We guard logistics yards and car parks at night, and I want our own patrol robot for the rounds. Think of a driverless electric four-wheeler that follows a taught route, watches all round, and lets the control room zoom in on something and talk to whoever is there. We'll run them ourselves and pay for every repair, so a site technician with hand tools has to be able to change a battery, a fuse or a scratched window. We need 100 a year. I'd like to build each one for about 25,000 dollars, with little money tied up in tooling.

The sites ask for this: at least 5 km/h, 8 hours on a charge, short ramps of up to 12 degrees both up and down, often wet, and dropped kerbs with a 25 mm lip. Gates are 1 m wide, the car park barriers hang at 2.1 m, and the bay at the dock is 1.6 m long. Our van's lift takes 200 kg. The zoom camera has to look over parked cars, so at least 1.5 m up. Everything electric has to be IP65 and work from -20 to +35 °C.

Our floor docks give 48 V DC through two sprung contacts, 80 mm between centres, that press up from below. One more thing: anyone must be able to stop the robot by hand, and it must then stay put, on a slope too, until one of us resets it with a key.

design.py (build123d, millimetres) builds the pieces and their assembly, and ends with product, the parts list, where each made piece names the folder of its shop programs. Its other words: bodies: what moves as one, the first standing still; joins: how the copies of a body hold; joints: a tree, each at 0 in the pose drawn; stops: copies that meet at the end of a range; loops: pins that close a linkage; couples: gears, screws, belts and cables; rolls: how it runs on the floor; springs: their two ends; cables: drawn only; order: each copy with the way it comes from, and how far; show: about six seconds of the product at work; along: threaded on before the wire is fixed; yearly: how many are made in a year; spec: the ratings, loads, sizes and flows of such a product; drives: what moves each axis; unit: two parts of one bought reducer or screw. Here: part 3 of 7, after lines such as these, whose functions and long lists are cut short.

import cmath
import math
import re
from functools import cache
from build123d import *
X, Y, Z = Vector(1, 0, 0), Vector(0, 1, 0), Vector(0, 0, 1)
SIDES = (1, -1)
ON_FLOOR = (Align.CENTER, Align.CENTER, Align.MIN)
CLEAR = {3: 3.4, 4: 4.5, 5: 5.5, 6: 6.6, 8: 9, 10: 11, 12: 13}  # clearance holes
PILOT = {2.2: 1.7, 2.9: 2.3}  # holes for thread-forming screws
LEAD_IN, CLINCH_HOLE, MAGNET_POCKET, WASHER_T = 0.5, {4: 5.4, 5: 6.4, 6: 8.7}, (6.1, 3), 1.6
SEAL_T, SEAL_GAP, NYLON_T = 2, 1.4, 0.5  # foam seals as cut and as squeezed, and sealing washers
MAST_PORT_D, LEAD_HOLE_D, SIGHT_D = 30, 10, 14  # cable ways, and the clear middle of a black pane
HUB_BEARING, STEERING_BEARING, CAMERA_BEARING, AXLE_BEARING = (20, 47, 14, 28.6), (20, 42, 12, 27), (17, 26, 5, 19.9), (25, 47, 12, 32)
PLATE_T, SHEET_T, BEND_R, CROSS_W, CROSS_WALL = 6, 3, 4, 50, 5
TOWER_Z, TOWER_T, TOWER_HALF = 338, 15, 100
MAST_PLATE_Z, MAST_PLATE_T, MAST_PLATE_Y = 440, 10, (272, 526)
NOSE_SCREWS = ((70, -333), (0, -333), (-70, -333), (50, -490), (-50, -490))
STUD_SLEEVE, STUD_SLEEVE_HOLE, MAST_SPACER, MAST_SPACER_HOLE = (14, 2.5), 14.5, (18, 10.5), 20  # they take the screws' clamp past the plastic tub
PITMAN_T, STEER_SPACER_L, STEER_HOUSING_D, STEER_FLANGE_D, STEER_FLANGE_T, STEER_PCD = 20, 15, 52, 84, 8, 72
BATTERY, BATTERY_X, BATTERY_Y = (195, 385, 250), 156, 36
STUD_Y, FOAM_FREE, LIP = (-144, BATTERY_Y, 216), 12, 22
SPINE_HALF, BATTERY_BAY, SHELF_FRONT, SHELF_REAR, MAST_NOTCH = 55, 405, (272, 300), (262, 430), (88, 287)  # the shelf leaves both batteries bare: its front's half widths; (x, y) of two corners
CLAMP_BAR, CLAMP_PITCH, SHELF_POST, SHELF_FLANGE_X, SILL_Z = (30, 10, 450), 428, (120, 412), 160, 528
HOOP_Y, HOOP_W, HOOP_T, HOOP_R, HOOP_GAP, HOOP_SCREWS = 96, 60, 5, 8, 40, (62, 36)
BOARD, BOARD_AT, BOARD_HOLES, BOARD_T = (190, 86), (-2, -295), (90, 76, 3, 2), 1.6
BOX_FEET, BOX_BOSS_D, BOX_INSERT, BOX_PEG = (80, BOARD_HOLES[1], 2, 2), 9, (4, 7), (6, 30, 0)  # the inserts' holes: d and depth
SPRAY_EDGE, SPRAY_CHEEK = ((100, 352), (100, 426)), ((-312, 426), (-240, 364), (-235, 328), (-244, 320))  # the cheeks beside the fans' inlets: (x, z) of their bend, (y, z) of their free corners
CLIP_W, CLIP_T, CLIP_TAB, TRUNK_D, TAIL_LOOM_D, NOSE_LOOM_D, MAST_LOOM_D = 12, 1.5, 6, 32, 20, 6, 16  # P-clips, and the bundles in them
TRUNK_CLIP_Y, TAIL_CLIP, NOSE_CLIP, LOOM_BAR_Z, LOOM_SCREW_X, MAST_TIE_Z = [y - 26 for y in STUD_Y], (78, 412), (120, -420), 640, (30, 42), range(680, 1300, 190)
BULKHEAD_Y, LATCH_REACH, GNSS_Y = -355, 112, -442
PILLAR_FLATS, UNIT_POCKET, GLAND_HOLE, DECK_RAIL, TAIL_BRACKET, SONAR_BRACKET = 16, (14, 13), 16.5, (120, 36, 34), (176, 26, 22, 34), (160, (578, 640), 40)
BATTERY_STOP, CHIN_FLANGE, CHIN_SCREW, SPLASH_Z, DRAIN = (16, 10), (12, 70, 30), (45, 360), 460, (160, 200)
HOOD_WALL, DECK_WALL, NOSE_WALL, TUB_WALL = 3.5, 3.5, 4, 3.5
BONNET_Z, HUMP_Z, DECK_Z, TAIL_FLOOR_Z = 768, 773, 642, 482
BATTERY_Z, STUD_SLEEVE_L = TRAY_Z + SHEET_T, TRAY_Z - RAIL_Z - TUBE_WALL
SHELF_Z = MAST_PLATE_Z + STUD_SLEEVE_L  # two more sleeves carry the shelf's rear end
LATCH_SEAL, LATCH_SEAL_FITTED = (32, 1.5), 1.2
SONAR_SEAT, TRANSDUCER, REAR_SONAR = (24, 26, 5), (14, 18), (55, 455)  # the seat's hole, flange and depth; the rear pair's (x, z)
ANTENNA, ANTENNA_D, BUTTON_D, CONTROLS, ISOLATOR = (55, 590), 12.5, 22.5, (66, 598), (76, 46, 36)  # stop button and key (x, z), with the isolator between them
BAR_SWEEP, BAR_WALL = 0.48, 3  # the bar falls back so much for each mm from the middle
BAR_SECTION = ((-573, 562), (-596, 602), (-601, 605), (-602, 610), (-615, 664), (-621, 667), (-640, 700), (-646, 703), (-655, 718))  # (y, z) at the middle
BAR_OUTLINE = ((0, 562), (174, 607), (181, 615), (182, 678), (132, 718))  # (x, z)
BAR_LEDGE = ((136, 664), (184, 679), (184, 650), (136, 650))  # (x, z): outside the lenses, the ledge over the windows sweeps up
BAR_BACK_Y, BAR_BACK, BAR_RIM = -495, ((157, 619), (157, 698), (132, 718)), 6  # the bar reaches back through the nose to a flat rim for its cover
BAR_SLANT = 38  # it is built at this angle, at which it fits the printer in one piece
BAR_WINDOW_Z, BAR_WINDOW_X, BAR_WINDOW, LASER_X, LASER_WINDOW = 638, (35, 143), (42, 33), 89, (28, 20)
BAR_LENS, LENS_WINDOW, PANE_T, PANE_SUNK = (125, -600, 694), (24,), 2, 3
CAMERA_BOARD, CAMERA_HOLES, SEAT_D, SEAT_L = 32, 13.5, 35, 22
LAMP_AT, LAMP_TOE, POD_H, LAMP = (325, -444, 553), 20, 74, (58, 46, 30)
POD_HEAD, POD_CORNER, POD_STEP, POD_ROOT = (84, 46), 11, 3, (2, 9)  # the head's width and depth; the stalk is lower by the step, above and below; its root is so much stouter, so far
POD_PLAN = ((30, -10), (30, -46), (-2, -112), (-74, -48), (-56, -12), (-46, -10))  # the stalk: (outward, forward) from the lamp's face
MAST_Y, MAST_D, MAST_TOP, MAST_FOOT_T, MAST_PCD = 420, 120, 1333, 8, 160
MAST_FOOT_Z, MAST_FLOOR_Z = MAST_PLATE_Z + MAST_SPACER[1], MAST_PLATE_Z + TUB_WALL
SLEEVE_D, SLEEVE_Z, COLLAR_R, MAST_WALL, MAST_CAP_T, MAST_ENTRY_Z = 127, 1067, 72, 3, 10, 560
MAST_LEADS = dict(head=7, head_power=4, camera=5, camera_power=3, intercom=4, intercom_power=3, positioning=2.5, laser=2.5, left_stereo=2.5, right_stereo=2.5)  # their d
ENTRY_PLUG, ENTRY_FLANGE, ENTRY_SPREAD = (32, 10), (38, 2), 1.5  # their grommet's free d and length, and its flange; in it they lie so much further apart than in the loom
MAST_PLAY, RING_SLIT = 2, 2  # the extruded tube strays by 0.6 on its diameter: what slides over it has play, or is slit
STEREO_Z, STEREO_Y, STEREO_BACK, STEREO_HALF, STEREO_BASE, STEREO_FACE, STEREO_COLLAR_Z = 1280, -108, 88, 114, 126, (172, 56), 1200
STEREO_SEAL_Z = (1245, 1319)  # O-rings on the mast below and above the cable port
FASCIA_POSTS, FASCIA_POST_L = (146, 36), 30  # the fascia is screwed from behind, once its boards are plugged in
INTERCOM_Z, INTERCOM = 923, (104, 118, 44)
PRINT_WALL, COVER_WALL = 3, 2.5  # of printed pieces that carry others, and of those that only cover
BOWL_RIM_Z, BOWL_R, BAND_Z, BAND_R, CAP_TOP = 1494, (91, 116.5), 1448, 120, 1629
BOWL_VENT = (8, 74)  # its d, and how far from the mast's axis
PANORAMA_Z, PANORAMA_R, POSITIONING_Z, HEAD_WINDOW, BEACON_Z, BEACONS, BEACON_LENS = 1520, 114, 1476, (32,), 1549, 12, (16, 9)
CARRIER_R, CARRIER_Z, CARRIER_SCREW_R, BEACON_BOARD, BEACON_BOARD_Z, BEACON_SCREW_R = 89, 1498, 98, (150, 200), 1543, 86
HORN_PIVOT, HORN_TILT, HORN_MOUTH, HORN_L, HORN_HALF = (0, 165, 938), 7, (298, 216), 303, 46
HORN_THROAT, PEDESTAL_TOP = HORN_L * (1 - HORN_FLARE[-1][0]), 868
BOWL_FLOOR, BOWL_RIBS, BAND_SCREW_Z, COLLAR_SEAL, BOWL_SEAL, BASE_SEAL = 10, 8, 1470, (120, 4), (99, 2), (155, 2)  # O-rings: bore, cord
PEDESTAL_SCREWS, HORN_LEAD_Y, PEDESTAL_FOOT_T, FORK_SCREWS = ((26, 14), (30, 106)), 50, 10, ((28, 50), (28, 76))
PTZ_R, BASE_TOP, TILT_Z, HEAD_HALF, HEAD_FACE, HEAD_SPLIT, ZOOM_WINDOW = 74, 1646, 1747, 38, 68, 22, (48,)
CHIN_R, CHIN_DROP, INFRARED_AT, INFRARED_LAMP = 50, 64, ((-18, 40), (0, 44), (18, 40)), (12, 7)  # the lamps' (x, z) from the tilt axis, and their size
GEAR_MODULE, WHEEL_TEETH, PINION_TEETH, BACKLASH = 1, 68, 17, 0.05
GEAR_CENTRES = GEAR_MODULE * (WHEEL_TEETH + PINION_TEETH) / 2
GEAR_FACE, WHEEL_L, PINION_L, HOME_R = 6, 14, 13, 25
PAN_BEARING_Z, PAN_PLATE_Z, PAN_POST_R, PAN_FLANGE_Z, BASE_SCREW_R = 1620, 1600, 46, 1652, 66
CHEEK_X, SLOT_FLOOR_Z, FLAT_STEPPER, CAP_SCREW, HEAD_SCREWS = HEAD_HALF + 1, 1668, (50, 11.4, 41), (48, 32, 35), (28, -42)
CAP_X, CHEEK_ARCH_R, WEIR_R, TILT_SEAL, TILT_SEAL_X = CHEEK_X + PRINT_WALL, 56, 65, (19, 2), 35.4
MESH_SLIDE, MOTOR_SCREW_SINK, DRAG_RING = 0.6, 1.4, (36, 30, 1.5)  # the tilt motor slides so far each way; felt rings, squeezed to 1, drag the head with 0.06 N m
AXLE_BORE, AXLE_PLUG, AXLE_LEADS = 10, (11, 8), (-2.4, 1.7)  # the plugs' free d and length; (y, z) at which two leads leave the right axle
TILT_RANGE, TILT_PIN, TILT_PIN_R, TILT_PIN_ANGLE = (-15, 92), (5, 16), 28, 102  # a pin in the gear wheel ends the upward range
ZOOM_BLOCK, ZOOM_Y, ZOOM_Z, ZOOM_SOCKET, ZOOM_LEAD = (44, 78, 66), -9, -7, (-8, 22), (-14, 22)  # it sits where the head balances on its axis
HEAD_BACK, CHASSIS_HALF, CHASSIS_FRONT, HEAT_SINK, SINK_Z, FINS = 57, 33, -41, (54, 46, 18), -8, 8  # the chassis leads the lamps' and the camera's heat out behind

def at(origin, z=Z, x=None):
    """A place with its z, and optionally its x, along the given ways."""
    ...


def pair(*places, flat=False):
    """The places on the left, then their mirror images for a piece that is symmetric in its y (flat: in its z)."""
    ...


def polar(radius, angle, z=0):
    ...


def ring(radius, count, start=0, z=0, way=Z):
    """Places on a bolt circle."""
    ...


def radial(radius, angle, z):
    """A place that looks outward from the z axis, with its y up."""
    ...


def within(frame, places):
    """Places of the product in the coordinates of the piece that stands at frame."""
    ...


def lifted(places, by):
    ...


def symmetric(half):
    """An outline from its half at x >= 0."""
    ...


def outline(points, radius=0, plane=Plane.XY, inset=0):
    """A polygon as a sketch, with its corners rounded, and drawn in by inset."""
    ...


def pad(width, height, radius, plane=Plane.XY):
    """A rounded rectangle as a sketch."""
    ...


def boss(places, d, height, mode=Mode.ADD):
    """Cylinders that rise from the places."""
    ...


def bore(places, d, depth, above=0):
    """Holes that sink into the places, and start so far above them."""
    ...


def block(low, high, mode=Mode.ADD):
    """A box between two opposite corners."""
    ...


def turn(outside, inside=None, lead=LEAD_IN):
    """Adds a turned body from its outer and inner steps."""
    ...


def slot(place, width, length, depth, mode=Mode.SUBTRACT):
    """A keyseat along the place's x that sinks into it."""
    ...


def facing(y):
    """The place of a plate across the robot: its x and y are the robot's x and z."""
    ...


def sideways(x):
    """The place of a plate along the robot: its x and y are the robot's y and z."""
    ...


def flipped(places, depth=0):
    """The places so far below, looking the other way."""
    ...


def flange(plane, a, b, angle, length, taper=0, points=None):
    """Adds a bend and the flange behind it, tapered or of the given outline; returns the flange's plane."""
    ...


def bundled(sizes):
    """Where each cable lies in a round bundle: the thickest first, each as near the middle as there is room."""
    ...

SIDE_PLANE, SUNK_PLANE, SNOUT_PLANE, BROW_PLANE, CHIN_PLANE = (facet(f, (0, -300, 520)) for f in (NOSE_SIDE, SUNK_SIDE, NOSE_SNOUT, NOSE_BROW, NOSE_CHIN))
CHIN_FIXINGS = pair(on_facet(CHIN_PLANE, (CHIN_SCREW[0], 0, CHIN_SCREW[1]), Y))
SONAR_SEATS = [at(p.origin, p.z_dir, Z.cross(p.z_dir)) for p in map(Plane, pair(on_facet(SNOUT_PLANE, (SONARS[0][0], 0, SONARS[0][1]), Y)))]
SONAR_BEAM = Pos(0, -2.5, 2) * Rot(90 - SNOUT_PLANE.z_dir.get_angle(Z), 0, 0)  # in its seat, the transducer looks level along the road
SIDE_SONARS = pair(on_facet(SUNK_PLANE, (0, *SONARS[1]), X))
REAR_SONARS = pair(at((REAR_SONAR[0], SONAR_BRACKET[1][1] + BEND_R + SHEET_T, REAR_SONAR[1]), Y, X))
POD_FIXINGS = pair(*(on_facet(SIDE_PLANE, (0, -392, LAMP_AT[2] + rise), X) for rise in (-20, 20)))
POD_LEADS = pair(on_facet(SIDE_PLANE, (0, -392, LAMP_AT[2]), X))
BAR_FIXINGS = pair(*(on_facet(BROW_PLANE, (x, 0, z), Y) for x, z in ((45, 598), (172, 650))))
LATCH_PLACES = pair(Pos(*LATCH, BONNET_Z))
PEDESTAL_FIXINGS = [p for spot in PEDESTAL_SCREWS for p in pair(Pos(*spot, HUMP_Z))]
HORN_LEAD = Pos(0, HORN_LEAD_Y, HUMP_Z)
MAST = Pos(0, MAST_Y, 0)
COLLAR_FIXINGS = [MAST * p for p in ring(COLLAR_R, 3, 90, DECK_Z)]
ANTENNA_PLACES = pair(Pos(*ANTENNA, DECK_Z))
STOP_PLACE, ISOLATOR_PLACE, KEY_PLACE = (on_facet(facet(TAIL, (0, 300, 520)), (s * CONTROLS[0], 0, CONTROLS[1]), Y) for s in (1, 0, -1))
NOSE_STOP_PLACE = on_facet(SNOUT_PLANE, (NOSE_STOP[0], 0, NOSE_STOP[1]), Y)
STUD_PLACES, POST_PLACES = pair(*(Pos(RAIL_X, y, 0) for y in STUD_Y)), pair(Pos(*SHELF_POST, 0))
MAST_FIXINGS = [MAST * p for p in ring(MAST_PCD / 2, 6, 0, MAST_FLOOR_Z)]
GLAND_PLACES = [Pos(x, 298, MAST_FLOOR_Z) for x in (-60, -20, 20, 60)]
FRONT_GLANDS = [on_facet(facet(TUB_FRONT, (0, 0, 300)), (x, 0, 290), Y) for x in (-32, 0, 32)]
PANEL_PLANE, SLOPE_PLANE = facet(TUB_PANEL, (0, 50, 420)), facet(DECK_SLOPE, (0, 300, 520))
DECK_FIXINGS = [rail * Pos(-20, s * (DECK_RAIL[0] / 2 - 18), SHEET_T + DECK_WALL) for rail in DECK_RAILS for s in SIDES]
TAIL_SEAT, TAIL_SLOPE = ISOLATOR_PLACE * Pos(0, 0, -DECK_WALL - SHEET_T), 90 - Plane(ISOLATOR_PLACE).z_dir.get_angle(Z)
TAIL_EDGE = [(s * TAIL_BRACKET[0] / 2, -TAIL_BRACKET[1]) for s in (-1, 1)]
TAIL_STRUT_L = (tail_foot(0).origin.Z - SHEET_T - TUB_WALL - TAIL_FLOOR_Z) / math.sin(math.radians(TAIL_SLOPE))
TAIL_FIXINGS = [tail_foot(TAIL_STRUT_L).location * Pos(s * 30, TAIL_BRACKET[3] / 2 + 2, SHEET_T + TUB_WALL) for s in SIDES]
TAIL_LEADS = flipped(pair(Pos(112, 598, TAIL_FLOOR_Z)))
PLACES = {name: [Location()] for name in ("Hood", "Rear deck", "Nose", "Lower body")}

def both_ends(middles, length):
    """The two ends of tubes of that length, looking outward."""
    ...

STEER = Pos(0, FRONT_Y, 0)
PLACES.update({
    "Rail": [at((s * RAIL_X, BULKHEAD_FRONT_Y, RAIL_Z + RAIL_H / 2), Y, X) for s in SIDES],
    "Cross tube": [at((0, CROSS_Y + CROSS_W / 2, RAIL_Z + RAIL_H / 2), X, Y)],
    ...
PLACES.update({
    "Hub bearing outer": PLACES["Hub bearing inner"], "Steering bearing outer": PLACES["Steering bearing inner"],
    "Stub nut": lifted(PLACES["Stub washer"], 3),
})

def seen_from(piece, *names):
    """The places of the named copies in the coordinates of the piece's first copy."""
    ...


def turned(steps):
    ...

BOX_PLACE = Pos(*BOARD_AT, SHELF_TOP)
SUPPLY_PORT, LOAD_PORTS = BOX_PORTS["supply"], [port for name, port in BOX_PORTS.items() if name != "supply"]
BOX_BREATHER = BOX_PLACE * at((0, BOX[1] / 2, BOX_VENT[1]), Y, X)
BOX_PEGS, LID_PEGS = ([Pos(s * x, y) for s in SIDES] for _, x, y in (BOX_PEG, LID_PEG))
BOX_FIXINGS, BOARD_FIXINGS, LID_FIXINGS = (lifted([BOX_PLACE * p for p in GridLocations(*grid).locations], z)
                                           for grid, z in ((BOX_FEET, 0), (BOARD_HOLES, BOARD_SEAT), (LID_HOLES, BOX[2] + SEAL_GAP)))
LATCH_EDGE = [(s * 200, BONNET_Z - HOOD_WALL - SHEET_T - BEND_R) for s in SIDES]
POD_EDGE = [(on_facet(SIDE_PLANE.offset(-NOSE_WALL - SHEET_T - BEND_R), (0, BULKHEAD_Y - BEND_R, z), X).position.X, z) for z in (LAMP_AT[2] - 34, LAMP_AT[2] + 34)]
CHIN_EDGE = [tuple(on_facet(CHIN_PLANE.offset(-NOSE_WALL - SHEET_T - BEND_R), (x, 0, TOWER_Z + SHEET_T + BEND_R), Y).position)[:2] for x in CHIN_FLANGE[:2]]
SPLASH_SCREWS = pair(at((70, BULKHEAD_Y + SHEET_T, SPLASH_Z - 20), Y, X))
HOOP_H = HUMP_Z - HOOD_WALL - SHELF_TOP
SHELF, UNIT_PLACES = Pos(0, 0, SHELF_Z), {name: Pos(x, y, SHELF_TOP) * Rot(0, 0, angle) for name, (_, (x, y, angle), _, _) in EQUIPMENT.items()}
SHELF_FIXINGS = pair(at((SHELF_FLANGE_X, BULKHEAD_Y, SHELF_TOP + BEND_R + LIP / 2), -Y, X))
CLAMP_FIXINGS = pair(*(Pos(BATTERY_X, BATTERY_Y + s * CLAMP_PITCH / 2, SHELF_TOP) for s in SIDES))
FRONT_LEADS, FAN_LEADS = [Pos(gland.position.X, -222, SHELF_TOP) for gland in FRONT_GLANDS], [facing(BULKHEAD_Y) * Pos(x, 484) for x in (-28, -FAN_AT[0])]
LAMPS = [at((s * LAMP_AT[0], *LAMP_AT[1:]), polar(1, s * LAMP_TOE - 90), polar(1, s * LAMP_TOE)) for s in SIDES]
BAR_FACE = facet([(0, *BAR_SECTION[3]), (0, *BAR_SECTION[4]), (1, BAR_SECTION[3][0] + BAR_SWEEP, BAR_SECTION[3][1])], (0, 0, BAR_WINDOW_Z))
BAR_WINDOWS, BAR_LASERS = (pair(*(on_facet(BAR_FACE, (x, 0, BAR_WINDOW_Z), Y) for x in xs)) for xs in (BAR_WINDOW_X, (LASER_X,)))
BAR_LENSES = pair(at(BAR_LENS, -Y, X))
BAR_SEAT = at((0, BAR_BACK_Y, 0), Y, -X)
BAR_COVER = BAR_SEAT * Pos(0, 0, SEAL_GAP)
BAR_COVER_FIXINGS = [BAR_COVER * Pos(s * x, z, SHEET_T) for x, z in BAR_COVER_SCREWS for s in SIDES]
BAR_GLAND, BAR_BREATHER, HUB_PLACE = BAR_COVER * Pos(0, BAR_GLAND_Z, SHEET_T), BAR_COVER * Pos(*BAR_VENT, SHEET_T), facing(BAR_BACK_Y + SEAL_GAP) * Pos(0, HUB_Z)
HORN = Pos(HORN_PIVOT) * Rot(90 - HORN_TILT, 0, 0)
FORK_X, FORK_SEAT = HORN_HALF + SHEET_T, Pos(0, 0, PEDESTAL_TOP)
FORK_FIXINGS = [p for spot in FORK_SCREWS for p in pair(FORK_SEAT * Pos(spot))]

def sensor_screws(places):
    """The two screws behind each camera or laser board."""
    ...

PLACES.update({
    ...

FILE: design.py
    "Clinch nut": flipped(LATCH_PLACES, HOOD_WALL + SHEET_T) + flipped(PEDESTAL_FIXINGS[2:], HOOD_WALL + HOOP_T),
    "Latch": lifted(LATCH_PLACES, LATCH_SEAL_FITTED), "Latch seal": lifted(LATCH_PLACES, LATCH_SEAL_FITTED - LATCH_SEAL[1]),
    "Satellite antenna": [Pos(0, GNSS_Y, BONNET_Z - HOOD_WALL)],
    "Antenna screw": flipped([Pos(s * 14, GNSS_Y, BONNET_Z - HOOD_WALL) for s in SIDES], SHEET_T),
    "Gland": flipped(GLAND_PLACES, TUB_WALL + MAST_PLATE_T) + FRONT_GLANDS + [HORN_LEAD, BAR_GLAND, SUPPLY_PORT],
    "Gland nut": flipped(FRONT_GLANDS, TUB_WALL) + flipped([HORN_LEAD], HOOD_WALL) + flipped([BAR_GLAND], SHEET_T) + flipped([SUPPLY_PORT], PRINT_WALL),
    "Bar cover": [BAR_COVER], "Bar seal": [BAR_SEAT], "Bar cover screw": BAR_COVER_FIXINGS, "Breather": [BAR_BREATHER, BOX_BREATHER], "Sensor hub": [HUB_PLACE],
    "Sensor bar": [Rot(0, 0, -BAR_SLANT)], "Left lamp pod": [Location()], "Right lamp pod": [Location()],
    "Bar insert": flipped(BAR_FIXINGS), "Bar screw": flipped(BAR_FIXINGS, NOSE_WALL),
    "Bar pane": lifted(BAR_WINDOWS, -PANE_SUNK),
    "Pod insert": flipped(POD_FIXINGS), "Pod screw": flipped(POD_FIXINGS, NOSE_WALL + SHEET_T),
    "Lamp": LAMPS, "Lamp optic": [lamp * p for lamp in LAMPS for p in GridLocations(32, 21, 2, 2).locations],
    "Lamp screw": [lamp * at((0, 4 - POD_H / 2, -LAMP[2] / 2 - 4), -Y, X) for lamp in LAMPS],
    "Sonar": SIDE_SONARS + REAR_SONARS, "Sonar seat": SONAR_SEATS, "Front sonar": [seat * SONAR_BEAM for seat in SONAR_SEATS],
    "Stop button": [STOP_PLACE, NOSE_STOP_PLACE], "Key switch": [KEY_PLACE], "Isolator": [TAIL_SEAT],
    "Panel nut": flipped(SIDE_SONARS, NOSE_WALL) + flipped(REAR_SONARS, SHEET_T) + flipped([STOP_PLACE, KEY_PLACE], DECK_WALL + SHEET_T) + [ISOLATOR_PLACE] + flipped([NOSE_STOP_PLACE], NOSE_WALL),
    "Antenna": ANTENNA_PLACES, "Antenna nut": flipped(ANTENNA_PLACES, DECK_WALL),
    "Pedestal": [Location()], "Pedestal insert": flipped(PEDESTAL_FIXINGS[:2]), "Pedestal washer": flipped(PEDESTAL_FIXINGS[:2], HOOD_WALL),
    "Hood washer": lifted(PEDESTAL_FIXINGS[2:], PEDESTAL_FOOT_T),
    "Horn fork": [FORK_SEAT], "Fork insert": FORK_FIXINGS, "Fork screw": lifted(FORK_FIXINGS, SHEET_T),
    "Horn": [HORN], "Horn screw": [HORN * p for p in ring(50, 4, 45, HORN_THROAT + 36)], "Horn washer": pair(at((FORK_X, *HORN_PIVOT[1:]), X, Y)),
})
PLACES.update({
    "Board screw": lifted(BOARD_FIXINGS, BOARD_T), "Horn bolt": lifted(PLACES["Horn washer"], WASHER_T),
    "Sheet nut": flipped(CLAMP_FIXINGS, SHEET_T) + flipped(SPLASH_SCREWS, 2 * SHEET_T) + flipped(CHIN_FIXINGS, NOSE_WALL + SHEET_T)
    + flipped(DECK_FIXINGS, DECK_WALL + SHEET_T) + flipped(TAIL_FIXINGS, TUB_WALL + SHEET_T) + flipped(SHELF_FIXINGS, 2 * SHEET_T),
    "Unit nut": flipped(PLACES["Unit screw"] + PLACES["Clip screw"], 2 * SHEET_T),
    "Pedestal screw": lifted(PLACES["Pedestal washer"], WASHER_T), "Hood screw": lifted(PLACES["Hood washer"], WASHER_T),
    "Grommet": flipped(POD_LEADS, NOSE_WALL + SHEET_T) + flipped(PLACES["Satellite antenna"], SHEET_T) + [FORK_SEAT * Pos(0, HORN_LEAD_Y, SHEET_T), *TAIL_LEADS, *FRONT_LEADS, *FAN_LEADS],
})

# Sheet metal inside the body

def make_battery_tray():
    """Its lips stand 0.5 from the batteries' cases, like the stops between them."""
    x, (front, back) = BATTERY_X + BATTERY[0] / 2 + 0.5 - BEND_R, (BATTERY_Y - s * (BATTERY[1] / 2 + 0.5 - BEND_R) for s in SIDES)
    corners = symmetric([(x - 12, front), (x, front + 12), (x, back - 12), (x - 12, back)])
    with BuildPart() as tray:
        extrude(outline(corners), SHEET_T, dir=Z)
        for k in (1, 3, 5, 7):
            flange(Plane.XY, corners[k], corners[(k + 1) % 8], 90, LIP)
        bore(lifted(STUD_PLACES, SHEET_T), CLEAR[8], SHEET_T)
    return tray.part


def make_stud_sleeve():
    d, wall = STUD_SLEEVE
    return turned(((0, d, STUD_SLEEVE_L), (0, d - 2 * wall, STUD_SLEEVE_L), 0))


def make_battery_stop():
    """Lies between the two batteries."""
    with BuildPart() as stop:
        Box(*BATTERY_STOP, 2 * BATTERY_X - BATTERY[0] - 1)
        bore(seen_from("Battery stop", "Pillar"), CLEAR[8], BATTERY_STOP[1])
    return stop.part


def make_pillar():
    length = SHELF_Z - BATTERY_Z - 2 * BATTERY_STOP[1]
    with BuildPart() as pillar:
        hexagon(PILLAR_FLATS, 0, length)
        bore(both_ends([Pos(0, 0, length / 2)], length), 8, 28)
    return pillar.part


def make_battery_clamp():
    """Presses a foam strip onto its battery; two screws free it."""
    with BuildPart() as clamp:
        Box(*CLAMP_BAR)
        bore(seen_from("Battery clamp", "Clamp screw")[:2], CLEAR[5], CLAMP_BAR[1])
    return clamp.part


def make_shelf():
    """A spine between the batteries joins a tray ahead of them, screwed to the nose's bulkhead, to a wing on each side of the mast."""
    (narrow, wide), (half, back), edge = SHELF_FRONT, SHELF_REAR, BULKHEAD_Y + 2 * SHEET_T + BEND_R
    ahead, behind = (BATTERY_Y - s * BATTERY_BAY / 2 for s in SIDES)
    corners = symmetric([(narrow, edge), (wide, edge + 60), (wide, ahead), (SPINE_HALF, ahead), (SPINE_HALF, behind), (half, behind), (half, back), (MAST_NOTCH[0], back), MAST_NOTCH])
    with BuildPart() as shelf:
        extrude(outline(corners), SHEET_T, dir=Z)
        fillet([e for e in shelf.edges().filter_by(Axis.Z) if e.center().Y > edge + 1], 6)
        flange(Plane.XY, corners[-1], corners[0], 90, LIP)
        bore(seen_from("Shelf", "Shelf screw", "Post screw"), CLEAR[8], SHEET_T)
        bore(seen_from("Shelf", "Hoop screw"), CLEAR[5], SHEET_T)
        bore(within(SHELF, FRONT_LEADS), LEAD_HOLE_D, SHEET_T)
        bore(seen_from("Shelf", "Unit nut")[:-2], CLINCH_HOLE[4], SHEET_T)
        bore(within(SHELF, CLAMP_FIXINGS + lifted(SHELF_FIXINGS, -SHEET_T)), CLINCH_HOLE[5], SHEET_T)
        bore(within(SHELF, BOX_FIXINGS), CLEAR[3], SHEET_T)
        bore(within(SHELF, [BOX_PLACE * p for p in BOX_PEGS]), CLEAR[BOX_PEG[0]], SHEET_T)
    return shelf.part


def make_hoop():
    """No wider than the spine, to which its feet are screwed from below; the trunk of cables runs between them."""
    middle = Plane(facing(0) * Pos(0, HOOP_H / 2))
    with BuildPart() as hoop:
        extrude(pad(2 * SPINE_HALF, HOOP_H, HOOP_R + HOOP_T, middle), HOOP_W / 2, both=True)
        extrude(pad(2 * (SPINE_HALF - HOOP_T), HOOP_H - 2 * HOOP_T, HOOP_R, middle), HOOP_W / 2, both=True, mode=Mode.SUBTRACT)
        Box(HOOP_GAP, HOOP_W, HOOP_T, align=ON_FLOOR, mode=Mode.SUBTRACT)
        bore(seen_from("Hoop", "Hoop screw"), 5, SHEET_T + HOOP_T)
        bore(seen_from("Hoop", "Clinch nut")[2:], CLINCH_HOLE[6], HOOP_T)
    return hoop.part


def make_nose_bulkhead():
    """Two cheeks reach back from it to the tub, and keep the front tyres' spray off the fans' inlets."""
    (half, low), (_, high) = SPRAY_EDGE
    root = BULKHEAD_Y + SHEET_T + BEND_R
    corners = symmetric([(90, TOWER_Z + SHEET_T + BEND_R), (half, low), (half, 430), (110, 430), (196, 470), *POD_EDGE, LATCH_EDGE[0]])
    with BuildPart() as wall:
        extrude(outline(corners), SHEET_T, dir=Z)
        flange(Plane.XY, *LATCH_EDGE, -90, LATCH_REACH, 42)
        flange(Plane.XY, corners[-1], corners[0], 90, 26)
        for k in (5, 9):
            flange(Plane.XY, corners[k], corners[k + 1], -SIDE_PLANE.z_dir.get_angle(Y), 48, 2)
        for s in SIDES:
            cheek = [(s * ((low + high) / 2 - z), y - root) for y, z in ((root, low), (root, high), *SPRAY_CHEEK)]
            flange(Plane.XY, *[(s * x, z) for x, z in SPRAY_EDGE][::s], 90, 0, points=cheek)
        extrude(outline(symmetric([(228, SILL_Z), (170, 700)]), 25), SHEET_T, dir=Z, mode=Mode.SUBTRACT)
        for name, d in (("Bulkhead screw", CLEAR[6]), ("Splash screw", CLEAR[5]), ("Flange screw", CLEAR[5]), ("Pod screw", CLEAR[5]), ("Antenna screw", CLEAR[4]), ("Grommet", LEAD_HOLE_D)):
            bore(seen_from("Nose bulkhead", name), d, SHEET_T)
        bore(seen_from("Nose bulkhead", "Clinch nut")[:2], CLINCH_HOLE[6], SHEET_T)
    return wall.part


def make_chin_bracket():
    corners = symmetric([*CHIN_EDGE, (CHIN_FLANGE[1], NOSE_SCREWS[-1][1] + 14)])
    with BuildPart() as bracket:
        extrude(outline(corners), SHEET_T, dir=Z)
        for k in (0, 4):
            flange(Plane.XY, corners[k], corners[k + 1], CHIN_PLANE.z_dir.get_angle(-Z), CHIN_FLANGE[2], 4)
        bore(seen_from("Chin bracket", "Bulkhead screw"), CLEAR[6], SHEET_T)
        bore(seen_from("Chin bracket", "Sheet nut"), CLINCH_HOLE[5], SHEET_T)
    return bracket.part


SPLASH_OUTLINE = ((0, -590), (118, -547), (128, -498), (192, -440), (196, -375), (90, BULKHEAD_Y - SHEET_T - BEND_R))


def make_splash_floor():
    """Keeps the front wheels' spray out of the nose; the steering motor comes out through it."""
    corners = symmetric(SPLASH_OUTLINE)
    with BuildPart() as floor:
        extrude(outline(corners), SHEET_T, dir=Z)
        flange(Plane.XY, corners[5], corners[6], -90, 28)
        boss([STEER], STEER_FLANGE_D + 4, SHEET_T, Mode.SUBTRACT)
        bore(seen_from("Splash floor", "Sheet nut"), CLINCH_HOLE[5], SHEET_T)
        bore(seen_from("Splash floor", "Unit nut")[-2:], CLINCH_HOLE[4], SHEET_T)
    return floor.part


def make_deck_rail():
    length, ledge, skirt = DECK_RAIL
    corners = [(0, -length / 2), (0, length / 2), (-ledge, length / 2), (-ledge, -length / 2)]
    with BuildPart() as rail:
        extrude(outline(corners), SHEET_T, dir=Z)
        flange(Plane.XY, *corners[:2], -SLOPE_PLANE.z_dir.get_angle(PANEL_PLANE.z_dir), skirt)
        bore(seen_from("Deck rail", "Sheet nut"), CLINCH_HOLE[5], SHEET_T)
    return rail.part


def make_tail_bracket():
    width, below, above, foot = TAIL_BRACKET
    with BuildPart() as bracket:
        extrude(outline(symmetric([(width / 2, -below), (width / 2, above)])), SHEET_T, dir=Z)
        strut = flange(Plane.XY, *TAIL_EDGE, -90, TAIL_STRUT_L)
        flange(strut, *((s * width / 2, TAIL_STRUT_L) for s in SIDES), -TAIL_SLOPE, foot)
        bore(within(TAIL_SEAT, [STOP_PLACE, ISOLATOR_PLACE, KEY_PLACE]), BUTTON_D, DECK_WALL + SHEET_T)
        bore(seen_from("Tail bracket", "Sheet nut"), CLINCH_HOLE[5], SHEET_T)
    return bracket.part


def make_sonar_bracket():
    width, ends, drop = SONAR_BRACKET
    corners = symmetric([(width / 2, y) for y in ends])
    with BuildPart() as bracket:
        extrude(outline(corners), SHEET_T, dir=Z)
        flange(Plane.XY, *corners[1:3], -90, drop)
        bore(seen_from("Sonar bracket", "Tail screw"), CLEAR[5], SHEET_T)
        bore(seen_from("Sonar bracket", "Sonar"), BUTTON_D, SHEET_T)
    return bracket.part


# Windows, sensor bar, lamp pods and the horn's pedestal

def pane_outline(size, grow=0, plane=Plane.XY):
    """A round pane from (d,), or an oblong one from (width, height)."""
    with BuildSketch(plane) as sketch:
        if len(size) == 1:
            Circle((size[0] + grow) / 2)
        else:
            RectangleRounded(size[0] + grow, size[1] + grow, max(4, size[1] // 4) + grow / 2)
    return sketch.sketch


def windows(places, size, above=8):
    """Adds a frame behind each place and sinks the rebate of a pane into it."""
    for place in places:
        extrude(pane_outline(size, 6, Plane(place).offset(-0.5)), -4.5)
        extrude(pane_outline(size, 0.3, Plane(place).offset(-PANE_SUNK)), PANE_SUNK + above, mode=Mode.SUBTRACT)


def sensor_windows(places, size):
    """Adds windows with a tube behind each, on whose end a camera or laser board is screwed."""
    boss(lifted(places, -SEAT_L), SEAT_D, SEAT_L - 1)
    windows(places, size)
    bore(lifted(places, -PANE_SUNK - 2), SEAT_D - 14, SEAT_L - PANE_SUNK - 2)
    bore(places, min(size) - 5, PANE_SUNK + 3)
    bore(sensor_screws(lifted(places, -SEAT_L)), PILOT[2.2], 9)


def pane(size, hole=0):
    """Black panes pass infrared only, to the lasers and the infrared cameras; a camera that needs daylight looks through a sight glass in the hole."""
    with BuildPart() as glass:
        extrude(pane_outline(size), PANE_T)
        if hole:
            boss([Location()], hole + 0.2, PANE_T, Mode.SUBTRACT)
    return glass.part


def make_sight_glass():
    return pane((SIGHT_D,))


def make_bar_pane():
    return pane(BAR_WINDOW)


def make_laser_pane():
    return pane(LASER_WINDOW)


def make_lens_pane():
    return pane(LENS_WINDOW, SIGHT_D)


def bar_back(plane, inset=0):
    return outline(symmetric(BAR_BACK), 10, plane, inset)


def bar_body(inset=0):
    """The left half of the bar, back to the brow of the nose and on through the opening in it."""
    section, back = [(y + 1.4 * inset, z) for y, z in BAR_SECTION], facing(BAR_BACK_Y - inset)
    with BuildPart() as bounds:
        extrude(outline(symmetric(BAR_OUTLINE), 5, Plane.XZ, inset), 700, dir=-Y)
        split(bisect_by=BROW_PLANE.offset(inset))
        extrude(bar_back(Plane(back), inset), 200, dir=-Y)
    with BuildPart() as ledge:
        extrude(outline([(x - inset, z + inset) for x, z in BAR_LEDGE], plane=Plane.XZ), 700, dir=-Y)
        split(bisect_by=Plane(Pos(0, 1.4 * inset) * BAR_FACE.location))
    with BuildPart() as body:
        extrude(outline([*section, (-450, section[-1][1]), (-450, section[0][1])], plane=Plane.YZ), 260, dir=(1, BAR_SWEEP, 0))
        add(ledge.part, mode=Mode.SUBTRACT)
        add(bounds.part, mode=Mode.INTERSECT)
    return body.part


def make_sensor_bar():
    """One shut box; spigots round the cover's screws limit the squeeze of its seal."""
    screws = BAR_COVER_FIXINGS[1::2]
    with BuildPart() as room:
        add(bar_body(BAR_WALL))
        extrude(bar_back(Plane(BAR_SEAT), BAR_RIM), 2 * BAR_WALL, dir=-Y)
        boss(BAR_FIXINGS[:2], 13, 60, Mode.SUBTRACT)
        bore(screws, 14, SHEET_T + SEAL_GAP + 12)
    with BuildPart() as bar:
        add(bar_body())
        add(room.part, mode=Mode.SUBTRACT)
        boss(lifted(BAR_LENSES[:1], -2 * SEAT_L), SEAT_D + 5, 2 * SEAT_L)
        bore(lifted(BAR_LENSES[:1], -SEAT_L), CAMERA_BOARD + 2, SEAT_L + 8)
        fillet(bar.edges().filter_by(GeomType.CIRCLE).sort_by_distance(BAR_LENS)[0], 4)
        for places, size in ((BAR_WINDOWS[:2], BAR_WINDOW), (BAR_LASERS[:1], LASER_WINDOW)):
            sensor_windows(places, size)
            for rim in map(Plane, places):
                loft([pane_outline(size, 0.3, rim.offset(-1)), pane_outline(size, 8, rim.offset(1))], ruled=True, mode=Mode.SUBTRACT)
        sensor_windows(BAR_LENSES[:1], LENS_WINDOW)
        bore(PLACES["Bar insert"][:2], 5.2, 11)
        boss(flipped(screws, SHEET_T), 6, SEAL_GAP)
        bore(screws, PILOT[2.9], 14.5)
        mirror(about=Plane.YZ)
    with BuildPart() as slanted:
        add(bar.part, rotation=(0, 0, BAR_SLANT))
    return slanted.part


def make_bar_cover():
    with BuildPart() as cover:
        extrude(bar_back(Plane.XY), SHEET_T, dir=Z)
        for places, d in ((BAR_COVER_FIXINGS, CLEAR[3]), ([BAR_GLAND], GLAND_HOLE), ([BAR_BREATHER], 8)):
            bore(within(BAR_COVER, places), d, SHEET_T)
    return cover.part


def make_bar_seal():
    screws = flipped(within(BAR_COVER, BAR_COVER_FIXINGS), SHEET_T - SEAL_T)
    with BuildPart() as seal:
        extrude(bar_back(Plane.XY) - bar_back(Plane.XY, BAR_RIM), SEAL_T, dir=Z)
        boss(screws, 14, SEAL_T)
        boss(screws, 6.4, SEAL_T, Mode.SUBTRACT)
    return seal.part


def pod_body(inset=0):
    (width, depth), half, corner = POD_HEAD, POD_H / 2 - inset, POD_CORNER - 0.6 * inset
    side, front = width / 2 - inset, Plane(LAMPS[0]).offset(-inset)
    with BuildPart() as body:
        extrude(outline(symmetric([(side - corner, -half), (side, corner - half), (side, half - corner), (side - corner, half)]), 0, front), depth - 2 * inset, dir=-front.z_dir)
        chamfer(body.faces().sort_by(Axis(LAMP_AT, front.z_dir))[-1].edges(), 3)
        extrude(outline(POD_PLAN, 0, Plane(LAMPS[0] * Plane.XZ.location), inset), half - POD_STEP, both=True)
        with BuildPart(mode=Mode.PRIVATE) as root:
            extrude(outline(POD_PLAN, 0, Plane(LAMPS[0] * Plane.XZ.location), inset - POD_ROOT[0]), half - POD_STEP + POD_ROOT[0], both=True)
            split(bisect_by=SIDE_PLANE.offset(POD_ROOT[1] - inset), keep=Keep.BOTTOM)
        add(root.part)
        split(bisect_by=SIDE_PLANE.offset(inset))
    return body.part


@cache
def make_left_lamp_pod():
    front = Plane(LAMPS[0])
    with BuildPart() as room:
        add(pod_body(COVER_WALL))
        extrude(pad(LAMP[0] + 6, LAMP[1] + 6, 10, front), -LAMP[2] - 4, mode=Mode.SUBTRACT)
        boss(POD_FIXINGS[:2], 13, 14, Mode.SUBTRACT)
        boss(lifted(PLACES["Lamp screw"][:1], -9), 14, 12, Mode.SUBTRACT)
    with BuildPart() as pod:
        add(pod_body())
        add(room.part, mode=Mode.SUBTRACT)
        extrude(pad(LAMP[0] + 0.6, LAMP[1] + 0.6, 7.3, Plane(LAMPS[0] * Pos(0, 0.3, 0))), -LAMP[2] - 2, mode=Mode.SUBTRACT)
        extrude(pad(LAMP[0] - 14, LAMP[1] - 14, 6, front), -LAMP[2] - 5, mode=Mode.SUBTRACT)
        bore(flipped(POD_LEADS[:1]), LEAD_HOLE_D, PRINT_WALL + 1)
        bore(PLACES["Pod insert"][:2], 6, 12)
        bore(PLACES["Lamp screw"][:1], CLEAR[4], 12)
        bore(PLACES["Lamp screw"][:1], 9, 0, 5)
        for back in (52, 59, 66):
            slot(LAMPS[0] * at((-4, POD_STEP - POD_H / 2, -back), -Y, X), 3, 30, PRINT_WALL)  # vents underneath
    return pod.part


def make_right_lamp_pod():
    return mirror(make_left_lamp_pod(), Plane.YZ)


def make_sonar_seat():
    (hole, rim, depth), (d, length) = SONAR_SEAT, TRANSDUCER
    with BuildPart() as seat:
        turn((-depth, hole - 0.4, 0, rim, 2))
        boss([SONAR_BEAM * Pos(0, 0, -6)], d + 3, 6)
        bore([SONAR_BEAM], d + 0.3, length, length)
    return seat.part


PEDESTAL_SECTIONS = ((HUMP_Z + PEDESTAL_FOOT_T, ((29, -50), (53, 4), (53, 92))), (800, ((27, -36), (50, 12), (50, 78))),
                     (850, ((20, 8), (44, 34), (44, 80))), (PEDESTAL_TOP, ((19, 18), (44, 40), (44, 88))))  # height, half outline
PEDESTAL_FOOT = ((31, -56), (55, 2), (55, 120))
FORK_BASE, FORK_ARM = (38, 88), ((182, 916), (186, 942), (175, 957), (146, 954), (92, 898), (38, 884))  # y from and to; (y, z)


def make_pedestal():
    section = lambda z, half, inset=0: outline(symmetric(half), 4, Plane.XY.offset(z), inset)
    rib_y, (half, back) = PEDESTAL_SCREWS[0][1], PEDESTAL_FOOT[-1]
    with BuildPart() as room:
        extrude(section(HUMP_Z, PEDESTAL_FOOT, PRINT_WALL), PEDESTAL_FOOT_T - PRINT_WALL, dir=Z)
        loft([section(z - PRINT_WALL, half, PRINT_WALL + 0.5) for z, half in PEDESTAL_SECTIONS], ruled=True)
        boss(PEDESTAL_FIXINGS + lifted(FORK_FIXINGS, -15), 15, 15, Mode.SUBTRACT)
        block((-half, rib_y - 1.5, HUMP_Z), (half, rib_y + 1.5, HUMP_Z + 15), Mode.SUBTRACT)
    with BuildPart() as stand:
        extrude(section(HUMP_Z, PEDESTAL_FOOT), PEDESTAL_FOOT_T, dir=Z)
        loft([section(z, half) for z, half in PEDESTAL_SECTIONS], ruled=True)
        add(room.part, mode=Mode.SUBTRACT)
        block((-4, back - 5, HUMP_Z), (4, back, HUMP_Z + 2), Mode.SUBTRACT)  # drain
        bore([FORK_SEAT * Pos(0, HORN_LEAD_Y)], LEAD_HOLE_D + 2, PRINT_WALL)
        bore(PLACES["Hood washer"], CLEAR[6], PEDESTAL_FOOT_T)
        bore(PLACES["Pedestal insert"], 7, 13)
        bore(FORK_FIXINGS, 6, 12)
    return stand.part


def make_horn_fork():
    corners, middle, root = symmetric([(HORN_HALF - BEND_R, y) for y in FORK_BASE]), sum(FORK_BASE) / 2, PEDESTAL_TOP + SHEET_T + BEND_R
    with BuildPart() as fork:
        extrude(outline(corners), SHEET_T, dir=Z)
        for k, side in zip((0, 2), SIDES):
            flange(Plane.XY, *corners[k:k + 2], 90, 0, points=[(side * (middle - y), z - root) for y, z in (*((y, root) for y in FORK_BASE), *FORK_ARM)])
        for name, d in (("Fork screw", CLEAR[5]), ("Horn washer", CLEAR[8]), ("Grommet", LEAD_HOLE_D)):
            bore(seen_from("Horn fork", name), d, SHEET_T)
    return fork.part


# Places on the mast, from its axis
MAST_TUBE_Z, RING_T = MAST_FOOT_Z + MAST_FOOT_T, 8
STEREO_FRONT = at((0, STEREO_Y + 4, STEREO_Z), -Y, X)
STEREO_LENSES = [STEREO_FRONT * Pos(s * STEREO_BASE / 2, 0, 0) for s in SIDES]
STEREO_SCREWS = [radial(SLEEVE_D / 2 + 2, 90 + s * 40, STEREO_COLLAR_Z + 14) for s in SIDES]
FASCIA_SCREWS = flipped([STEREO_FRONT * p for p in GridLocations(*FASCIA_POSTS, 2, 2).locations], FASCIA_POST_L + PRINT_WALL)
INTERCOM_PLACE = radial(MAST_D / 2, 90, INTERCOM_Z)
MAST_PORTS = [radial(MAST_D / 2, 270, MAST_ENTRY_Z), radial(MAST_D / 2, 270, STEREO_Z), INTERCOM_PLACE]
ENTRY_HOLES = {name: Pos(lane.position * ENTRY_SPREAD) for name, lane in bundled(MAST_LEADS).items()}
INTERCOM_SCREWS = [Pos(0, s * 44, 9 - NYLON_T) for s in SIDES]
INTERCOM_BOARD, INTERCOM_GRILLE, CALL_BUTTON = at((0, 0, INTERCOM[2] - 16)), Pos(0, 24, INTERCOM[2]), Pos(0, -24, INTERCOM[2])
BOWL_SCREWS, BOWL_BREATHER = ring(42, 4, 45, MAST_TOP + BOWL_FLOOR), Pos(0, BOWL_VENT[1], MAST_TOP + PRINT_WALL + 1)
LOOM_BAR, LOOM_SCREWS = at((0, 0, MAST_TOP + BOWL_FLOOR + SHEET_T), -Z, -X), [Pos(x, 0, MAST_TOP + BOWL_FLOOR + SHEET_T) for x in LOOM_SCREW_X]
LOOM_FOOT = (-LOOM_SCREW_X[1] - 6, -MAST_LOOM_D / 2 - SHEET_T - BEND_R)  # from its tip to the bend
LOOM_LEG = LOOM_BAR.position.Z - SHEET_T - BEND_R - LOOM_BAR_Z
PANORAMA = [radial(PANORAMA_R, angle, PANORAMA_Z) for angle in range(0, 360, 60)]
PANORAMA_BOARDS = lifted(PANORAMA, CARRIER_R + BOARD_T - PANORAMA_R)
PANORAMA_SCREWS = [p * Pos(s * CAMERA_HOLES, 0, 0) for p in PANORAMA_BOARDS for s in SIDES]
POSITIONING = radial(110, 270, POSITIONING_Z)
BEACON_WINDOWS = [radial(BAND_R - 1.5, (k + 0.5) * 360 / BEACONS, BEACON_Z) for k in range(BEACONS)]
CARRIER_SCREWS, BEACON_SCREWS = ring(CARRIER_SCREW_R, 3, 90, CARRIER_Z), ring(BEACON_SCREW_R, 3, 0, BEACON_BOARD_Z + BOARD_T)
HEAD_PLUGS = {"video": polar(83, 212), "power": polar(83, 332), **{k: polar(83, 60 * k + 14) for k in range(6)}}
BASE_SCREWS, BAND_SCREWS = ring(BASE_SCREW_R, 3, 30, CAP_TOP - 4, -Z), [radial(BAND_R, angle, BAND_SCREW_Z) for angle in (90, 210, 330)]
PAN_PLATE_SCREWS = ring(PAN_POST_R, 3, 30, PAN_PLATE_Z, -Z)
PAN_MOTOR = at((0, GEAR_CENTRES, PAN_PLATE_Z), Z, -Y)
PAN_MOTOR_SCREWS = [PAN_MOTOR * p for p in lifted(GridLocations(31, 31, 2, 2).locations, SHEET_T)]  # NEMA 17
SLIP_RING_SCREWS = flipped([Pos(s * 11.5, 0, PAN_PLATE_Z - 2) for s in SIDES])
YOKE_SCREWS = ring(16, 4, 45, PAN_FLANGE_Z + 12)
TILT = Pos(0, 0, TILT_Z)
TILT_CLOCK = 20.5 * 360 / WHEEL_TEETH - 90  # the set screws point back and up, and a gap of the wheel faces the pinion
TILT_AXES = pair(TILT * at((0, 0, 0), X, Y) * Rot(0, 0, TILT_CLOCK))
TILT_MOTOR = TILT * at((CAP_X, 0, -GEAR_CENTRES), X, Z)
TILT_MOTOR_SCREWS = flipped([TILT_MOTOR * p for p in GridLocations(FLAT_STEPPER[2], FLAT_STEPPER[2], 2, 2).locations], PRINT_WALL - MOTOR_SCREW_SINK)
TILT_AXLE_X = (26, 60)
GEAR_WHEELS = [at((0, 0, PAN_BEARING_Z - WHEEL_L), Z, polar(1, -45)), flipped(TILT_AXES[:1], -TILT_AXLE_X[1])[0]]
PINIONS = [PAN_MOTOR * Pos(0, 0, GEAR_WHEELS[0].position.Z - PAN_PLATE_Z - 0.5), TILT_MOTOR * Pos(0, 0, TILT_AXLE_X[1] - GEAR_FACE - CAP_X)]
FLAT_R, AXLE_SHOULDER_D, AXLE_SEAT_D, HEAD_BOSS_R = CAMERA_BEARING[0] / 2 - 1, 19.5, 19.6, 18
WHEEL_SET_SCREW, PINION_SET_SCREW = at((FLAT_R + 6, 0, GEAR_FACE + 3.5), X), at((7, 0, PINION_L - 3), X)
HOME, WHEEL_PIN = Pos(polar(HOME_R, -150, GEAR_FACE)), Pos(polar(TILT_PIN_R, TILT_CLOCK - TILT_PIN_ANGLE))
HEAD_INSERTS = [axis * at((HEAD_BOSS_R, 0, TILT_AXLE_X[0] + 4.5), X) for axis in TILT_AXES]
ZOOM_PORT = TILT * at((0, -HEAD_FACE, 4), -Y, X)
CHASSIS, CHASSIS_BACK = TILT * Pos(0, 0, ZOOM_Z + ZOOM_BLOCK[2] / 2), HEAD_BACK - PRINT_WALL - SEAL_GAP

INFRARED = [TILT * at((x, CHASSIS_FRONT, z), -Y, X) for x, z in INFRARED_AT]
INFRARED_GLASSES, SINK = lifted(INFRARED, INFRARED_LAMP[1] + 2), TILT * at((0, CHASSIS_BACK, SINK_Z), Y, X)
CHASSIS_SCREWS = pair(TILT * at((28.5, CHASSIS_FRONT + SHEET_T, 40), Y, X))
ZOOM_SCREWS = [CHASSIS * Pos(0, ZOOM_Y + s * 18, SHEET_T) for s in SIDES]
COVER_SCREWS = [*pair(TILT * at((HEAD_SCREWS[0], HEAD_SPLIT - 3, HEAD_SCREWS[1]), -Y, X)), TILT * at((0, HEAD_SPLIT + 3, 59), Y)]
CAP_SCREWS = pair(TILT * Pos(CAP_SCREW))
STEPPER_DRIVERS = [at((0, -29, PAN_PLATE_Z), -Z, X), TILT * at((-CAP_X, -29, -34), -X, Z)]


def on_mast(*places):
    return [MAST * p for p in places]


INFRARED_SEATS, CAMERA_SEATS = lifted(BAR_WINDOWS + on_mast(*STEREO_LENSES), -SEAT_L), lifted(BAR_LENSES + on_mast(POSITIONING), -SEAT_L)
LASER_SEATS = lifted(BAR_LASERS + on_mast(STEREO_FRONT), -SEAT_L)

PLACES.update({
    **{name: [MAST] for name in ("Mast tube", "Mast collar", "Stereo housing", "Head bowl", "Head cap", "Camera carrier", "Camera base", "Pan spindle",
                                 "Camera yoke", "Left cheek cap", "Right cheek cap", "Camera head", "Camera cover")},
    "Mast foot": on_mast(Pos(0, 0, MAST_FOOT_Z + MAST_FOOT_T / 2)), "Deck ring": on_mast(Pos(0, 0, DECK_Z - DECK_WALL - RING_T / 2)),
    "Mast cap": on_mast(Pos(0, 0, MAST_TOP - MAST_CAP_T / 2)),
    "Mast spacer": lifted(MAST_FIXINGS, -TUB_WALL), "Mast washer": lifted(MAST_FIXINGS, MAST_TUBE_Z - MAST_FLOOR_Z),
    "Mast bolt": lifted(MAST_FIXINGS, MAST_TUBE_Z - MAST_FLOOR_Z + WASHER_T), "Collar screw": lifted(COLLAR_FIXINGS, 5),
    "Collar seal": on_mast(Pos(0, 0, DECK_Z + 6.6)), "Bowl seal": on_mast(Pos(0, 0, MAST_TOP + 0.75)), "Base seal": on_mast(Pos(0, 0, CAP_TOP + 0.75)),
    "Stereo fascia": on_mast(STEREO_FRONT), "Stereo screw": on_mast(*STEREO_SCREWS),
    "Fascia seal": on_mast(STEREO_FRONT * Pos(0, 0, -PRINT_WALL - SEAL_GAP)), "Fascia screw": on_mast(*lifted(FASCIA_SCREWS, NYLON_T)),
    "Stereo seal": on_mast(*(Pos(0, 0, z) for z in STEREO_SEAL_Z)), "Rim seal": [MAST], "Intercom seal": on_mast(INTERCOM_PLACE),
    "Button boot": on_mast(INTERCOM_PLACE * CALL_BUTTON * Pos(0, 0, -PRINT_WALL)),
    "Intercom membrane": on_mast(*flipped([INTERCOM_PLACE * INTERCOM_GRILLE], PRINT_WALL)),
    "Intercom housing": on_mast(INTERCOM_PLACE), "Intercom": on_mast(INTERCOM_PLACE * INTERCOM_BOARD),
    "Intercom screw": on_mast(*(INTERCOM_PLACE * p for p in lifted(INTERCOM_SCREWS, NYLON_T))),
    "Infrared camera": INFRARED_SEATS, "Camera": CAMERA_SEATS + on_mast(*PANORAMA_BOARDS), "Laser": LASER_SEATS,
    "Sensor screw": sensor_screws(INFRARED_SEATS + CAMERA_SEATS + LASER_SEATS + on_mast(INTERCOM_PLACE * INTERCOM_BOARD)), "Panorama screw": on_mast(*PANORAMA_SCREWS),
    "Lens pane": lifted(BAR_LENSES + on_mast(*STEREO_LENSES), -PANE_SUNK), "Laser pane": lifted(BAR_LASERS + on_mast(STEREO_FRONT), -PANE_SUNK),
    "Head pane": lifted(on_mast(POSITIONING, *PANORAMA), -PANE_SUNK), "Beacon lens": lifted(on_mast(*BEACON_WINDOWS), -PANE_SUNK),
    "Zoom pane": lifted(on_mast(ZOOM_PORT), -PANE_SUNK),
    "Bowl washer": on_mast(*BOWL_SCREWS), "Bowl screw": on_mast(*lifted(BOWL_SCREWS, WASHER_T)), "Mast grommet": on_mast(*MAST_PORTS[1:]),
    "Entry grommet": on_mast(MAST_PORTS[0]), "Breather": PLACES["Breather"] + on_mast(BOWL_BREATHER),
    "Loom bar": on_mast(LOOM_BAR), "Loom screw": on_mast(*LOOM_SCREWS), "Cable tie": on_mast(*(Pos(0, 0, z) for z in MAST_TIE_Z)),
    "Carrier screw": on_mast(*CARRIER_SCREWS), "Beacon screw": on_mast(*BEACON_SCREWS),
    "Beacon board": on_mast(Pos(0, 0, BEACON_BOARD_Z)), "Base insert": on_mast(*lifted(BASE_SCREWS, -4)), "Base screw": on_mast(*BASE_SCREWS),
    "Bowl insert": on_mast(*lifted(BAND_SCREWS, -PRINT_WALL - 0.2)), "Band screw": on_mast(*BAND_SCREWS),
    "Pan plate": on_mast(Pos(0, 0, PAN_PLATE_Z + SHEET_T / 2)), "Pan plate screw": on_mast(*PAN_PLATE_SCREWS),
    "Pan motor": on_mast(PAN_MOTOR), "Pan rotor": on_mast(PAN_MOTOR), "Pan motor screw": on_mast(*PAN_MOTOR_SCREWS, *SLIP_RING_SCREWS),
    "Slip ring": on_mast(Pos(0, 0, PAN_PLATE_Z)), "Slip ring rotor": on_mast(Pos(0, 0, PAN_PLATE_Z)),
    "Camera bearing inner": on_mast(Pos(0, 0, PAN_BEARING_Z), Pos(0, 0, BASE_TOP - CAMERA_BEARING[2]), *lifted(TILT_AXES, CHEEK_X)),
    "Pan spacer": on_mast(Pos(0, 0, PAN_BEARING_Z + CAMERA_BEARING[2])), "Gear wheel": on_mast(*GEAR_WHEELS), "Pinion": on_mast(*PINIONS),
    "Wheel set screw": on_mast(*(p * WHEEL_SET_SCREW for p in GEAR_WHEELS)), "Pinion set screw": on_mast(*(p * PINION_SET_SCREW for p in PINIONS)),
    "Home magnet": on_mast(*(p * HOME * Pos(0, 0, -3) for p in GEAR_WHEELS)), "Home sensor": on_mast(*(p * HOME * Pos(0, 0, 1.5) for p in GEAR_WHEELS)),
    "Yoke screw": on_mast(*YOKE_SCREWS), "Tilt axle": on_mast(*TILT_AXES),
    "Tilt motor": on_mast(TILT_MOTOR), "Tilt rotor": on_mast(TILT_MOTOR), "Tilt motor screw": on_mast(*TILT_MOTOR_SCREWS),
    "Head insert": on_mast(*HEAD_INSERTS), "Axle set screw": on_mast(*lifted(HEAD_INSERTS, AXLE_SHOULDER_D / 2 - 1 + 8 - HEAD_BOSS_R)),
    "Zoom camera": on_mast(TILT), "Zoom screw": on_mast(*ZOOM_SCREWS), "Infrared lamp": on_mast(*INFRARED), "Lamp driver": on_mast(CHASSIS * Pos(0, ZOOM_Y, SHEET_T)),
    "Camera chassis": on_mast(CHASSIS), "Chassis screw": on_mast(*CHASSIS_SCREWS), "Heat sink": on_mast(SINK), "Sink seal": on_mast(SINK),
    "Head seal": on_mast(TILT * at((0, HEAD_SPLIT, 0), Y, -X)), "Cheek seal": on_mast(*pair(TILT * sideways(CHEEK_X + PRINT_WALL / 2), flat=True)),
    "Tilt seal": on_mast(*lifted(TILT_AXES, TILT_SEAL_X)), "Tilt pin": on_mast(GEAR_WHEELS[1] * WHEEL_PIN),
    "Drag ring": on_mast(*flipped(TILT_AXES, -CHEEK_X)), "Axle plug": on_mast(TILT * sideways(CHEEK_X)), "Axle grommet": on_mast(TILT * sideways(-CHEEK_X - AXLE_PLUG[1])),
    "Stepper driver": on_mast(*STEPPER_DRIVERS), "Rotor sleeve": on_mast(Pos(0, 0, PAN_BEARING_Z - WHEEL_L)),
    "Sealing washer": on_mast(*COVER_SCREWS, *CAP_SCREWS, *FASCIA_SCREWS, *(INTERCOM_PLACE * p for p in INTERCOM_SCREWS)),
    "Cover screw": on_mast(*lifted(COVER_SCREWS, NYLON_T)), "Cap screw": on_mast(*lifted(CAP_SCREWS, NYLON_T)),
})
PLACES.update({"Camera bearing outer": PLACES["Camera bearing inner"], "Sight glass": PLACES["Lens pane"] + PLACES["Head pane"] + on_mast(*INFRARED_GLASSES)})


# Mast

def make_mast_tube():
    with BuildPart() as tube:
        turn(*((MAST_TUBE_Z, d, MAST_TOP - MAST_CAP_T) for d in (MAST_D, MAST_D - 2 * MAST_WALL)), 0)
        bore(MAST_PORTS, MAST_PORT_D, 8)
        bore(seen_from("Mast tube", "Stereo screw", "Intercom screw"), 3, 15)
    return tube.part


def disc(name, outside, inside, t, screws, hole):
    with BuildPart() as body:
        turn((-t / 2, outside, t / 2), (-t / 2, inside, t / 2), 0)
        bore(seen_from(name, screws), hole, 30)
    return body.part


def make_mast_foot():
    """Welded all round, it shuts the tube's lower end"""
    return disc("Mast foot", MAST_PCD + 30, 0, MAST_FOOT_T, "Mast bolt", CLEAR[8])


def make_mast_spacer():
    return turned(((0, *MAST_SPACER), (0, CLEAR[8], MAST_SPACER[1]), 0))


def make_deck_ring():
    """It springs open over the tube, and is drawn shut for welding."""
    with BuildPart() as body:
        add(disc("Deck ring", 2 * COLLAR_R + 18, MAST_D + 0.2, RING_T, "Collar screw", 5))
        block((-RING_SLIT / 2, -MAST_D, -RING_T), (RING_SLIT / 2, 0, RING_T), Mode.SUBTRACT)
        boss(seen_from("Deck ring", "Mast bolt"), 15, DECK_Z, Mode.SUBTRACT)  # ways for the driver
    return body.part


def make_mast_cap():
    """It lies on the tube's end; the weld round it is dressed to a chamfer, which leads the sleeve and the collar's seal on."""
    return disc("Mast cap", MAST_D - 4, 50, MAST_CAP_T, "Bowl screw", 6)
